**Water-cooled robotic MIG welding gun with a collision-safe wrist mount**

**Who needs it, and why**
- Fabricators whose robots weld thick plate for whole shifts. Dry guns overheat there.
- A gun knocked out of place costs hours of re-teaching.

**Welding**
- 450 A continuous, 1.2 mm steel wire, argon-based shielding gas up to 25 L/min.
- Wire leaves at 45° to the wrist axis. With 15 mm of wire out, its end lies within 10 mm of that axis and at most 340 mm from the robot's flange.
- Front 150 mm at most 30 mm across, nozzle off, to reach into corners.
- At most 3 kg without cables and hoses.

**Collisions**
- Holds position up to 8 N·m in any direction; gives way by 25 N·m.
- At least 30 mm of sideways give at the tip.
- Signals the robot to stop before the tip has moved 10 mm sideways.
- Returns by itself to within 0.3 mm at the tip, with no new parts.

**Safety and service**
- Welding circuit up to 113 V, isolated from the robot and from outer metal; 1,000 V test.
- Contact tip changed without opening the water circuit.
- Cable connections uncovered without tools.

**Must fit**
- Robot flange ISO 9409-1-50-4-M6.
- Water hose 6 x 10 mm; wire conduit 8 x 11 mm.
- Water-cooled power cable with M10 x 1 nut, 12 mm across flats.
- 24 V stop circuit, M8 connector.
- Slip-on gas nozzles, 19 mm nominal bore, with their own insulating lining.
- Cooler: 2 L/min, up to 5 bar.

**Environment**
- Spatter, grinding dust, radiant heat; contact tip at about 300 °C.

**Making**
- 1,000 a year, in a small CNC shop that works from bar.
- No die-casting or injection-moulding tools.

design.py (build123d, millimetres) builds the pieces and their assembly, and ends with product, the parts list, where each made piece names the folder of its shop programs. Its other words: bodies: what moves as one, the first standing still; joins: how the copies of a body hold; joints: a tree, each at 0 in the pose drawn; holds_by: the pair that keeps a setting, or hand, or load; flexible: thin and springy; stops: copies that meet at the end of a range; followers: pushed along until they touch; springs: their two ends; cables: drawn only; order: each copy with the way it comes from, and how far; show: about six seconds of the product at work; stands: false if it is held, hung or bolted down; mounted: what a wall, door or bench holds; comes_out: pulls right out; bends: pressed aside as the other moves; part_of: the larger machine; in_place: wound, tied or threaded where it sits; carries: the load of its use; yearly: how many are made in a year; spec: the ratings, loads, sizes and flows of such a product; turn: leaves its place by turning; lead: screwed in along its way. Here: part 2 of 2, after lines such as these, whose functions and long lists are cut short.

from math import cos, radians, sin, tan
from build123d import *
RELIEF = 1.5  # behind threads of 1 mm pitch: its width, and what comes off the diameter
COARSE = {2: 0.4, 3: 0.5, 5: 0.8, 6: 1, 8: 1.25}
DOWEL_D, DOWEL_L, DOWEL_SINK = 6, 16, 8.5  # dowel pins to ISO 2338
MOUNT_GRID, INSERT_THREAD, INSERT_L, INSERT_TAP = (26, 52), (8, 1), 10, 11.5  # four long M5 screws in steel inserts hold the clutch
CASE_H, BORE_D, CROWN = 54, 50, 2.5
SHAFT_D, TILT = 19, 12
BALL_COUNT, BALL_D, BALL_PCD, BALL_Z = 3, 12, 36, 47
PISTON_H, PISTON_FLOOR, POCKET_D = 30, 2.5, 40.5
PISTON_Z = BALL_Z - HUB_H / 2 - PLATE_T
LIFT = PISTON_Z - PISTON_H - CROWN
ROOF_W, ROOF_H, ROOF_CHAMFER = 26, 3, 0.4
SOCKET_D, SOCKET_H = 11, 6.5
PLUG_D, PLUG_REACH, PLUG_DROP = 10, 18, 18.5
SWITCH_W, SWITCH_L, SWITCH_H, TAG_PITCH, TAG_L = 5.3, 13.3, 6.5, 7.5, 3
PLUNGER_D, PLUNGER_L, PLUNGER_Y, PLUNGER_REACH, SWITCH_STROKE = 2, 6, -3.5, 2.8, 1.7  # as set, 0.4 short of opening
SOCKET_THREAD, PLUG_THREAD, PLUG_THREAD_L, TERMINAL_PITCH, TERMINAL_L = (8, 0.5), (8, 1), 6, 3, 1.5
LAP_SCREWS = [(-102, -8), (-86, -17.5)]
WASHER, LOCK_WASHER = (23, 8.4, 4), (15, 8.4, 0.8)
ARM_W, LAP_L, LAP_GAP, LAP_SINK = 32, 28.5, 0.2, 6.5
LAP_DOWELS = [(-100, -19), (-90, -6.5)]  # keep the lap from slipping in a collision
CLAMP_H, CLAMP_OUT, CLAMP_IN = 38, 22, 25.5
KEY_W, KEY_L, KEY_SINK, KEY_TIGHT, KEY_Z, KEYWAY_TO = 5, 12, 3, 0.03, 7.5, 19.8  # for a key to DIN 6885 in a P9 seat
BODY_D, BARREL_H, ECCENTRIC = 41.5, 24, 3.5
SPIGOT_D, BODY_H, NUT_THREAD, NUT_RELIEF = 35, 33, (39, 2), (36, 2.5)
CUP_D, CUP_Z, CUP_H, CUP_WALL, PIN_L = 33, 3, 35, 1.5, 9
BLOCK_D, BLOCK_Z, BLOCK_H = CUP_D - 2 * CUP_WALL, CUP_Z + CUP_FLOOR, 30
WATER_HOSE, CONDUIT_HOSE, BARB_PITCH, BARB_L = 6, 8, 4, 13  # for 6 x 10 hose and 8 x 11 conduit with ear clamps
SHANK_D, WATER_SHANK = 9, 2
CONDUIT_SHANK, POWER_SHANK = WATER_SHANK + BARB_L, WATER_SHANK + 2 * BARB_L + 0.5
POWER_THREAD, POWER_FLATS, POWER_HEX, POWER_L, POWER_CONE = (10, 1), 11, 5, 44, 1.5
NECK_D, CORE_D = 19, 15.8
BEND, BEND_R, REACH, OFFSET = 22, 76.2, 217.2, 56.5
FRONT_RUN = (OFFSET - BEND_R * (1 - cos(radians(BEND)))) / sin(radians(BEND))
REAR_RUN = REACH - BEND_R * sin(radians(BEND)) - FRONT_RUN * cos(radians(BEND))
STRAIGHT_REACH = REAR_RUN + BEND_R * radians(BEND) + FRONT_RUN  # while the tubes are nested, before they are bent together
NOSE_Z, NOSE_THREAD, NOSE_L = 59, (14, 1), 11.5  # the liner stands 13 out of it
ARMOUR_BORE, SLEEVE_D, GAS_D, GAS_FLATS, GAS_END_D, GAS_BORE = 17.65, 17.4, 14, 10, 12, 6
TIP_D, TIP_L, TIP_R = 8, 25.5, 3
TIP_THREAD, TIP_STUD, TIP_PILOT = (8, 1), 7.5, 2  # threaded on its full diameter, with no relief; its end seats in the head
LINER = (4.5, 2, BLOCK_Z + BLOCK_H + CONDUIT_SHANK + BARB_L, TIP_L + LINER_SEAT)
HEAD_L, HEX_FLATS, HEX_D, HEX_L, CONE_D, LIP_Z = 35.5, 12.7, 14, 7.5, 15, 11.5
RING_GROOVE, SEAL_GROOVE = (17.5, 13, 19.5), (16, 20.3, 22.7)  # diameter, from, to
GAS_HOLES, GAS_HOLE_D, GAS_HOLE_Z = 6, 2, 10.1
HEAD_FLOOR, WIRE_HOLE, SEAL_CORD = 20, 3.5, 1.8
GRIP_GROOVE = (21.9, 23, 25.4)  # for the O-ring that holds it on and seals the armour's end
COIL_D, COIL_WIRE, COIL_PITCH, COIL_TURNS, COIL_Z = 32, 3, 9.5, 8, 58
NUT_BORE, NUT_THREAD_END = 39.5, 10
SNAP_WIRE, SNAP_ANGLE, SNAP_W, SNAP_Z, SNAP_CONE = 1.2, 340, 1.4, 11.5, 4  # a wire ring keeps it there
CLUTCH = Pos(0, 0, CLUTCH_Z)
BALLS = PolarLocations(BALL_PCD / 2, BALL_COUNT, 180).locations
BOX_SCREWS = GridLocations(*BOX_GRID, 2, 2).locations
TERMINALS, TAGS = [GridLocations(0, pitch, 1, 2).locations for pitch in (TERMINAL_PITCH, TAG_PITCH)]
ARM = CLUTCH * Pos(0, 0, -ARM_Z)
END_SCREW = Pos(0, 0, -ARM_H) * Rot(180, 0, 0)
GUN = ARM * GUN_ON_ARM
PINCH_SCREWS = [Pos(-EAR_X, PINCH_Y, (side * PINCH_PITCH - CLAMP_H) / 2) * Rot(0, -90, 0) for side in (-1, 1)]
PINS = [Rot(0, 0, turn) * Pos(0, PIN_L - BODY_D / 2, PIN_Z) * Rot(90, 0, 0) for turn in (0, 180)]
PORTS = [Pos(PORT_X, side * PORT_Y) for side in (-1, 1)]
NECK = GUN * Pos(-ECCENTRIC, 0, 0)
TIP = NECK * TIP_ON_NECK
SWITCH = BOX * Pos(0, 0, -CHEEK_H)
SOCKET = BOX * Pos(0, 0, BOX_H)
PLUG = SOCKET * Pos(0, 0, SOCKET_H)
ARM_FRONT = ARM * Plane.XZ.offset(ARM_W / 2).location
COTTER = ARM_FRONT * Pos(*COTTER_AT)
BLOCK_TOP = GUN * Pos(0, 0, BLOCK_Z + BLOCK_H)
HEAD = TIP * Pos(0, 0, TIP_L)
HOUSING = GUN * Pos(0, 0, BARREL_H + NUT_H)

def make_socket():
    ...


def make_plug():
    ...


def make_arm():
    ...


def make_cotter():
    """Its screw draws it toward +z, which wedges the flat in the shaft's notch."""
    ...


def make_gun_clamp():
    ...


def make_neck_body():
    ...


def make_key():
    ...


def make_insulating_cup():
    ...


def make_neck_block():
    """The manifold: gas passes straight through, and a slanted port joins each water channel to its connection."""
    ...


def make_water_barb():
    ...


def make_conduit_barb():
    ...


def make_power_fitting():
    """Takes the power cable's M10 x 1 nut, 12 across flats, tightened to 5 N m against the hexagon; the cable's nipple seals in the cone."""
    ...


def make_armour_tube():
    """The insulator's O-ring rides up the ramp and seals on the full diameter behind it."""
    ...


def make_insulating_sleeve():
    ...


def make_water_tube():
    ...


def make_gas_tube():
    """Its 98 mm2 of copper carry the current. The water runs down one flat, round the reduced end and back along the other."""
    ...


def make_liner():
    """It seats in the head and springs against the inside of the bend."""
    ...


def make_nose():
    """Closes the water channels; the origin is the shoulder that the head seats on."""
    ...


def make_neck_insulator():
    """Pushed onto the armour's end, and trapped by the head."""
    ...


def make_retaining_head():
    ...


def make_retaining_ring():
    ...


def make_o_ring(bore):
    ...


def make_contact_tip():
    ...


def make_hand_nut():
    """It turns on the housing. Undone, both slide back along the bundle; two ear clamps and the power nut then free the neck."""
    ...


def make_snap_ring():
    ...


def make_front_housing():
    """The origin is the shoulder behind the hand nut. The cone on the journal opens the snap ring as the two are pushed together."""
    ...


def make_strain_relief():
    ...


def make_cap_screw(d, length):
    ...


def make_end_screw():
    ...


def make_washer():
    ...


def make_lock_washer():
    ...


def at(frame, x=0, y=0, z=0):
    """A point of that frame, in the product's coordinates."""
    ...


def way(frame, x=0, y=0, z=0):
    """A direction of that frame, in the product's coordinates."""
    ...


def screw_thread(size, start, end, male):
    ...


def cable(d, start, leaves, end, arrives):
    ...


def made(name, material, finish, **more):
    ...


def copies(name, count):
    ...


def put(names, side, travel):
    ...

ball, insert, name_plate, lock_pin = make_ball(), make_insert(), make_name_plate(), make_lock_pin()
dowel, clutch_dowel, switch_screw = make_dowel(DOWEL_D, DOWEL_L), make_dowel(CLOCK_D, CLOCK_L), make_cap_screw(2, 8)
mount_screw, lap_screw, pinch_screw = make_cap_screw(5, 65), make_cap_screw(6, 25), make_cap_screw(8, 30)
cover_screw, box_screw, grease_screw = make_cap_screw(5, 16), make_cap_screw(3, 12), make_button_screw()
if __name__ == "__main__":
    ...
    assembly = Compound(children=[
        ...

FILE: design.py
        *[SOCKET * place * Pos(0, 0, -ROOF_H) * box_screw for place in BOX_SCREWS],  # Box screw
        SOCKET * make_socket(),  # Socket-1
        PLUG * make_plug(),  # Plug-1
        ARM * make_arm(),  # Arm-1
        ARM * END_SCREW * make_end_screw(),  # End screw-1
        COTTER * Pos(0, 0, -ARM_W / 2) * make_cotter(),  # Cotter-1
        COTTER * make_washer(),  # Washer-1
        COTTER * Pos(0, 0, WASHER[2]) * make_lock_washer(),  # Lock washer-1
        COTTER * Pos(0, 0, WASHER[2] + LOCK_WASHER[2]) * make_cap_screw(8, 20),  # Cotter screw-1

        GUN * make_gun_clamp(),  # Gun clamp-1
        *[ARM_FRONT * Pos(*place, -(ARM_W + DOWEL_L) / 2) * dowel for place in LAP_DOWELS],  # Dowel
        *[ARM_FRONT * Pos(*place, -LAP_SINK) * lap_screw for place in LAP_SCREWS],  # Lap screw
        *[GUN * place * pinch_screw for place in PINCH_SCREWS],  # Clamp screw
        GUN * make_neck_body(),  # Neck body-1
        GUN * Pos(SPIGOT_D / 2 - KEY_SINK, 0, -KEY_Z) * make_key(),  # Key-1
        GUN * Pos(0, 0, CUP_Z) * make_insulating_cup(),  # Insulating cup-1
        *[GUN * place * lock_pin for place in PINS],  # Lock pin
        GUN * Pos(0, 0, BLOCK_Z) * make_neck_block(),  # Neck block-1
        BLOCK_TOP * PORTS[0] * make_water_barb(),  # Water barb-1
        BLOCK_TOP * PORTS[1] * make_power_fitting(),  # Power fitting-1
        BLOCK_TOP * Pos(-ECCENTRIC, 0) * make_conduit_barb(),  # Conduit barb-1
        NECK * make_gas_tube(),  # Gas tube-1
        NECK * make_water_tube(),  # Water tube-1
        NECK * make_insulating_sleeve(),  # Insulating sleeve-1
        NECK * make_armour_tube(),  # Armour tube-1
        NECK * make_liner(),  # Liner-1
        TIP * Pos(0, 0, NOSE_Z) * make_nose(),  # Nose-1
        HEAD * Pos(0, 0, HEAD_L) * make_neck_insulator(),  # Neck insulator-1
        HEAD * Pos(0, 0, HEAD_L + sum(GRIP_GROOVE[1:]) / 2) * make_o_ring(NECK_D),  # Insulator O-ring-1
        HEAD * make_retaining_head(),  # Retaining head-1
        HEAD * Pos(0, 0, sum(RING_GROOVE[1:]) / 2) * make_retaining_ring(),  # Retaining ring-1
        HEAD * Pos(0, 0, sum(SEAL_GROOVE[1:]) / 2) * make_o_ring(SEAL_GROOVE[0]),  # O-ring-1
        TIP * make_contact_tip(),  # Contact tip-1
        GUN * Pos(0, 0, BARREL_H + NUT_RELIEF[1] / 2) * make_o_ring(NUT_RELIEF[0]),  # Friction ring-1
        GUN * Pos(0, 0, BARREL_H) * make_hand_nut(),  # Hand nut-1
        HOUSING * Pos(0, 0, -SNAP_Z) * make_snap_ring(),  # Snap ring-1
        HOUSING * make_front_housing(),  # Front housing-1
        HOUSING * Pos(0, 0, COIL_Z) * make_strain_relief(),  # Strain relief-1
    ])

ABOVE, BELOW, LEFT, RIGHT, FRONT, BACK = [0, 0, 1], [0, 0, -1], [-1, 0, 0], [1, 0, 0], [0, -1, 0], [0, 1, 0]
REAR, FORWARD, AHEAD = way(GUN, z=1), way(GUN, z=-1), way(TIP, z=-1)
DRAW_OUT = REAR_RUN + BEND_R * tan(radians(BEND / 2)) + ECCENTRIC / tan(radians(BEND)) - CLAMP_H / 2  # brings the bend into the clamp
NUT_TURN = 360 * (BODY_H - BARREL_H - NUT_RELIEF[1]) / NUT_THREAD[1]
ALUMINIUM, BRASS, LAMINATE = "aluminium 6061-T6", "brass C360", "phenolic laminate"
LIMIT_SWITCH = "sealed long-stroke microswitch with two M2 fixing holes, pin plunger, normally closed, opens at 0.8 mm, stroke 2.1 mm, 24 V 1 A"

product = {
    "name": "Robotic water-cooled MIG welding gun",
    "yearly": 1000,
    "pieces": {
        **made("Insulating disc", LAMINATE, "#b98a55 plastic"),
        **made("Clutch case", ALUMINIUM, "aluminium"),
        **made("Clutch cover", "case-hardening steel 16MnCr5", "blackened steel"),
        **made("Name plate", "aluminium 5052-H32", "aluminium"),
        **made("Clutch shaft", "alloy steel 42CrMo4", "nickel"),
        **made("Piston", "case-hardening steel 16MnCr5", "steel"),
        **made("Clutch spring", "spring steel", "steel"),
        **made("Boot", "rubber CR", "black rubber"),
        **made("Box gasket", "rubber NBR", "black rubber"),
        **made("Switch box", ALUMINIUM, "aluminium"),
        **made("Arm", "aluminium 7075-T6", "aluminium"),
        **made("Cotter", "alloy steel 42CrMo4", "blackened steel"),
        **made("Gun clamp", "aluminium 7075-T6", "aluminium"),
        **made("Neck body", ALUMINIUM, "aluminium", threads=[screw_thread(NUT_THREAD, BODY_H, BARREL_H + NUT_RELIEF[1], True)]),
        **made("Insulating cup", LAMINATE, "#b98a55 plastic"),
        **made("Lock pin", LAMINATE, "#b98a55 plastic"),
        **made("Neck block", BRASS, "brass"),
        **made("Water barb", BRASS, "brass"),

        **made("Power fitting", BRASS, "brass", threads=[screw_thread(POWER_THREAD, POWER_L, POWER_SHANK + POWER_HEX + RELIEF, True)]),
        **made("Conduit barb", BRASS, "brass"),
        **made("Gas tube", "copper", "copper", set=True),
        **made("Water tube", "stainless steel 304", "stainless steel", set=True),  # cold drawn to 500 MPa yield

        **made("Armour tube", "stainless steel 304", "stainless steel", set=True),  # cold drawn to 500 MPa yield
        **made("Nose", "brass CW617N", "brass", threads=[screw_thread(NOSE_THREAD, -NOSE_L, -RELIEF, True)]),
        **made("Neck insulator", "bakelite", "black plastic"),
        **made("Retaining head", BRASS, "brass", threads=[screw_thread(TIP_THREAD, 0, TIP_STUD - RELIEF, False), screw_thread(NOSE_THREAD, NOSE_Z - TIP_L, HEAD_FLOOR + 1, False)]),
        **made("Retaining ring", "stainless spring steel 301", "stainless steel", flexible=True),
        **made("Contact tip", "copper", "copper", threads=[screw_thread(TIP_THREAD, TIP_L + TIP_STUD - TIP_PILOT, TIP_L - RELIEF, True)]),
        **made("Hand nut", ALUMINIUM, "aluminium", threads=[screw_thread(NUT_THREAD, NUT_RELIEF[1], NUT_THREAD_END, False)]),
        **made("Snap ring", "stainless spring steel 301", "stainless steel", flexible=True),
        **made("Front housing", LAMINATE, "dark grey plastic"),
        **made("Strain relief", "stainless spring steel 301", "stainless steel"),
        # All screws go in with threadlocker.
        "Cover screw": {"bought": "ISO4762 M5x16"},  # long enough to let the spring off
        "Grease screw": {"bought": "ISO7380 M6x6"},
        "Mount screw": {"bought": "ISO4762 M5x65"},
        "Box screw": {"bought": "ISO4762 M3x12"},
        "Switch screw": {"bought": "ISO4762 M2x8"},
        "End screw": {"bought": "ISO10642 M6x16"},  # keeps the arm on while the cotter is slack
        "Cotter screw": {"bought": "ISO4762 M8x20"},
        "Lap screw": {"bought": "ISO4762 M6x25"},
        "Clamp screw": {"bought": "ISO4762 M8x30"},
        "Dowel": {"bought": "ISO2338 6x16"},
        "Clutch dowel": {"bought": "ISO2338 4x10"},
        "Ball": {"bought": "tooling ball 12 with plain shank 6, hardened and ground, 60 HRC", "material": "bearing steel 100Cr6", "finish": "chrome"},
        "Insert": {"bought": "solid threaded insert M5, outside M8 x 1, 10 long", "material": "stainless steel", "finish": "stainless steel",
                   "threads": [screw_thread(INSERT_THREAD, INSERT_L, 0, True), screw_thread((5, COARSE[5]), 0, INSERT_L, False)]},
        "Friction ring": {"bought": "ORING 36x1.8"},  # keeps the hand nut from shaking loose
        "O-ring": {"bought": "O-ring 16 x 1.8, FKM", "material": "rubber FKM", "finish": "black rubber"},
        "Insulator O-ring": {"bought": "O-ring 19 x 1.8, FKM", "material": "rubber FKM", "finish": "black rubber"},
        "Washer": {"bought": "DIN 6340 hardened washer 8.4 x 23 x 4", "material": "steel", "finish": "blackened steel"},
        "Lock washer": {"bought": "DIN 6798 A serrated lock washer M8", "material": "spring steel", "finish": "blackened steel"},
        "Key": {"bought": "DIN 6885 A parallel key 5 x 5 x 12", "material": "steel", "finish": "steel"},
        "Switch": {"bought": LIMIT_SWITCH, "finish": "black plastic", "grams": 0.7},
        "Switch plunger": {"bought": LIMIT_SWITCH, "finish": "white plastic"},
        "Socket": {"bought": "M8 panel socket, male, IEC 61076-2-104, 60 V 3 A", "finish": "nickel", "grams": 6,
                   "threads": [screw_thread(SOCKET_THREAD, 0, -ROOF_H, True), screw_thread(PLUG_THREAD, SOCKET_H, SOCKET_H + PLUG_THREAD_L, True)]},
        "Plug": {"bought": "M8 elbow plug, female, with moulded lead, 60 V 3 A", "finish": "dark grey plastic", "grams": 8, "threads": [screw_thread(PLUG_THREAD, 0, PLUG_THREAD_L + 1, False)]},
        "Insulating sleeve": {"bought": "PTFE heat-shrink sleeving, 15.8 x 0.8 as shrunk", "material": "PTFE", "finish": "white plastic", "flexible": True},
        "Liner": {"bought": "coiled steel wire liner 4.5 x 2", "material": "spring steel", "finish": "steel", "flexible": True},
    },
    "bodies": {
        "frame": ["Insulating disc-1"],
        "gun": [
            "Clutch shaft-1", *copies("Ball", BALL_COUNT), "Arm-1", "End screw-1", "Cotter-1", "Washer-1", "Lock washer-1", "Cotter screw-1",
            "Gun clamp-1", *copies("Dowel", 2), *copies("Lap screw", 2), *copies("Clamp screw", 2), "Neck body-1", "Key-1", "Insulating cup-1",
            *copies("Lock pin", 2), "Neck block-1", "Water barb-1", "Power fitting-1", "Conduit barb-1", "Gas tube-1", "Water tube-1",
            "Insulating sleeve-1", "Armour tube-1", "Liner-1", "Nose-1", "Neck insulator-1", "Insulator O-ring-1", "Retaining head-1",
            "Retaining ring-1", "O-ring-1", "Contact tip-1", "Friction ring-1"],
        "nut": ["Hand nut-1"],
        "housing": ["Front housing-1", "Snap ring-1", "Strain relief-1"],
        "piston": ["Piston-1"],
        "plunger": ["Switch plunger-1"],
    },
    "joins": [
        *[[name, "Clutch case-1", "press"] for name in copies("Clutch dowel", 2)],
        *[[name, "Gun clamp-1", "press"] for name in copies("Dowel", 2)],
        *[[name, "Neck body-1", "press"] for name in ("Armour tube-1", "Key-1", *copies("Lock pin", 2))],
        *[[name, "Clutch shaft-1", "press"] for name in copies("Ball", BALL_COUNT)],
        *[[name, "Clutch case-1", "glue"] for name in copies("Name plate", 2)],
        ["Boot-1", "Clutch case-1", "snap"],
        ["Retaining ring-1", "Retaining head-1", "snap"],
        ["Snap ring-1", "Front housing-1", "snap"],
        ["Neck body-1", "Gun clamp-1", "clamp"],
        *[[name, "Neck block-1", "solder"] for name in ("Gas tube-1", "Water tube-1", "Water barb-1", "Power fitting-1", "Conduit barb-1")],
        *[[name, "Nose-1", "solder"] for name in ("Gas tube-1", "Water tube-1")],
        ["Water tube-1", "Gas tube-1", "crimp"],  # slid on loose and swaged onto the lands, which parts flow from return
    ],
    "joints": [
        {"name": "give", "type": "turn-slide", "on": "frame", "moves": "gun", "at": at(CLUTCH, BALLS[1].position.X, 0, -BALL_Z), "axis": ABOVE, "about": BACK,
         "range": {"slide": [0, LIFT], "turn": [0, TILT]}, "holds_by": "load"},  # it keeps no setting: the spring returns it
        {"name": "lift", "type": "slide", "on": "frame", "moves": "piston", "at": at(CLUTCH, z=-PISTON_Z), "axis": ABOVE, "range": [0, LIFT]},
        {"name": "trip", "type": "slide", "on": "frame", "moves": "plunger", "at": at(SWITCH), "axis": LEFT, "range": [0, SWITCH_STROKE]},
        {"name": "unscrew", "type": "screw", "on": "gun", "moves": "nut", "at": at(GUN), "axis": REAR, "pitch": NUT_THREAD[1], "range": [0, NUT_TURN], "comes_out": True},
        {"name": "swivel", "type": "hinge", "on": "nut", "moves": "housing", "at": at(HOUSING, z=-SNAP_Z), "axis": REAR},
    ],
    "stops": [
        {"joint": "give.turn", "at": 0, "between": ["Ball-1", "Clutch cover-1"]},
        {"joint": "give.turn", "at": TILT, "between": ["Clutch shaft-1", "Piston-1"]},
        {"joint": "give.slide", "at": 0, "between": ["Ball-1", "Clutch cover-1"]},
        {"joint": "lift", "at": LIFT, "between": ["Piston-1", "Clutch case-1"]},
        {"joint": "unscrew", "at": 0, "between": ["Hand nut-1", "Neck body-1"]},
    ],
    "followers": [
        {"joint": "lift", "between": ["Piston-1", "Clutch shaft-1"], "toward": -1},
        {"joint": "trip", "between": ["Switch plunger-1", "Piston-1"], "toward": -1},
    ],
    "bends": [["Boot-1", "Clutch shaft-1"]],  # the boot's cuff travels with the shaft while its fold rolls
    "springs": [{"copy": "Clutch spring-1", "from": ["piston", at(CLUTCH, z=PISTON_FLOOR - PISTON_Z)], "to": ["frame", at(CLUTCH, z=-CROWN)]}],
    "cables": [  # the switch's two leads, and the start of the cord to the robot's fused stop circuit
        *[cable(0.9, at(SWITCH * tag, z=SWITCH_H + TAG_L), LEFT, at(SOCKET * pin, z=-ROOF_H - TERMINAL_L), LEFT) for tag, pin in zip(TAGS, TERMINALS)],
        cable(4, at(PLUG, 0, -PLUG_DROP, PLUG_REACH), BELOW, at(PLUG, 0, -PLUG_DROP - 11, PLUG_REACH - 2.5), [0.3, 0, -1]),
    ],
    "order": [
        # The neck's three tubes go together as straight blanks; once the body is pinned, one stroke of the bender sets them all.
        {"group": "gun", "steps": [
            {"put": ["Gas tube-1"]},
            put("Water tube-1", FORWARD, STRAIGHT_REACH),
            put("Nose-1", AHEAD, 20),
            put("Neck block-1", REAR, 40),
            put(["Water barb-1", "Power fitting-1", "Conduit barb-1"], REAR, 20),
            {"put": ["Insulating sleeve-1"], "in_place": "threaded"},
            {"group": "jacket", "steps": [{"put": ["Neck body-1"]}, put("Armour tube-1", FORWARD, 50), put("Insulating cup-1", REAR, 40)]},
            put("@jacket", FORWARD, STRAIGHT_REACH),
            put("Lock pin-1", FRONT, 20),
            put("Lock pin-2", BACK, 20),
            put("Key-1", way(GUN, x=1), 10),
        ]},  # the bent neck is tested for leaks, for its pressure drop, and at 1000 V between core and armour
        {"group": "housing", "steps": [
            {"put": ["Hand nut-1"]},
            {"put": ["Snap ring-1"], "in_place": "opened"},  # it lies in the nut's groove, and opens over the journal
            put("Front housing-1", REAR, 30),
            {**put("Strain relief-1", REAR, 25), "lead": COIL_PITCH, "at": at(GUN)},
        ]},
        {"group": "clutch", "steps": [
            {"put": ["Clutch case-1"]},
            put("Clutch dowel-1", ABOVE, 15),
            put("Clutch dowel-2", BELOW, 15),
            put("Clutch spring-1", BELOW, 60),
            put("Piston-1", BELOW, 60),
            {"group": "plate", "steps": [{"put": ["Clutch shaft-1"]}, *[put(f"Ball-{k + 1}", way(place, x=1), 20) for k, place in enumerate(BALLS)]]},
            put("@plate", BELOW, 30),
            put("Clutch cover-1", BELOW, 70),
            put(copies("Cover screw", 4), BELOW, 30),
            put(["Grease screw-1", "Name plate-1"], FRONT, 20),
            put(["Grease screw-2", "Name plate-2"], BACK, 20),
            put("Box gasket-1", LEFT, 10),
            {"group": "box", "steps": [
                {"put": ["Switch box-1"]},
                put("Socket-1", LEFT, 10),
                put(["Switch-1", "Switch plunger-1"], RIGHT, 15),
                put(copies("Switch screw", 2), FRONT, 20),
            ]},
            put("@box", LEFT, 15),
            put(copies("Box screw", 4), LEFT, 30),  # the box is slid down until the switch opens, then 0.7 back up, and tightened
        ]},
        {"put": ["Insulating disc-1"]},
        put(copies("Insert", 4), BELOW, 15),
        put("@clutch", BELOW, 20),
        put(copies("Mount screw", 4), BELOW, 120),
        put("Boot-1", BELOW, 70),
        put("Plug-1", LEFT, 15),
        put("Arm-1", BELOW, 30),
        put("End screw-1", BELOW, 30),
        put("Cotter-1", BACK, 60),
        put("Washer-1", FRONT, 30),
        put("Lock washer-1", FRONT, 30),
        put("Cotter screw-1", FRONT, 40),
        {"group": "clamp", "steps": [{"put": ["Gun clamp-1"]}, put(copies("Dowel", 2), FRONT, 30)]},
        put("@clamp", BACK, 60),
        put(copies("Lap screw", 2), FRONT, 40),
        {"put": ["@gun"], "path": [way(GUN, z=DRAW_OUT), way(TIP, z=FRONT_RUN)]},
        put(copies("Clamp screw", 2), way(GUN, x=-1), 40),
        {"group": "insulator", "steps": [{"put": ["Neck insulator-1"]}, put("Insulator O-ring-1", way(TIP, z=1), 10)]},
        put("@insulator", AHEAD, 60),
        put("Retaining head-1", AHEAD, 30),
        put("O-ring-1", AHEAD, 30),
        {"put": ["Retaining ring-1"], "in_place": "opened"},
        put("Contact tip-1", AHEAD, 15),
        {"put": ["Liner-1"], "in_place": "threaded"},
        put("Friction ring-1", REAR, 60),
        put("@housing", REAR, 60),
    ],
    "show": [
        {"move": {"give.turn": TILT}, "seconds": 1},
        {"move": {"give.turn": 0}, "seconds": 1},
        {"move": {"give.slide": LIFT}, "seconds": 0.5},
        {"move": {"give.slide": 0}, "seconds": 0.5},
        {"move": {"unscrew": NUT_TURN, "swivel": -NUT_TURN}, "seconds": 1.5},
        {"move": {"unscrew": 0, "swivel": 0}, "seconds": 1.5},
    ],
    "carries": [{"on": ["Front housing-1"], "newtons": 20}],  # the cable bundle
    "stands": False,
    "mounted": ["Insulating disc-1"],  # by the robot's own four screws and dowel, before the clutch goes on
    "part_of": "welding robot",
    "spec": {
        "volts": 24,  # of the stop circuit; the welding circuit carries 450 A at up to 113 V
        "work": [{"drive": "give.turn", "by": "motor", "rated": 40000, "out": "trip", "travel": 1, "newtons": 2}],  # the robot, in a collision
        "mates": [["Insulating disc-1", "PCD 50"], ["Power fitting-1", "M10x1"]],
        "loads": [
            {"joint": "give.turn", "newton_metres": 30},
            {"on": "Contact tip-1", "newtons": 710, "way": ABOVE},  # a straight push through the clutch's whole lift
            {"in": "Water tube-1", "bar": 5},
        ],
        "hot": {"Contact tip-1": 300},
        "flows": [
            {"of": "water", "bar": 5, "in": at(BLOCK_TOP * PORTS[0], z=WATER_SHANK + BARB_L - 2), "out": at(BLOCK_TOP * PORTS[1], z=POWER_L - 3)},
            {"of": "argon", "bar": 1, "in": at(BLOCK_TOP, -ECCENTRIC, (GAS_BORE + LINER[0]) / 4, CONDUIT_SHANK + BARB_L - 2), "out": at(HEAD, HEX_FLATS / 2, 0, GAS_HOLE_Z)},
        ],
    },
}
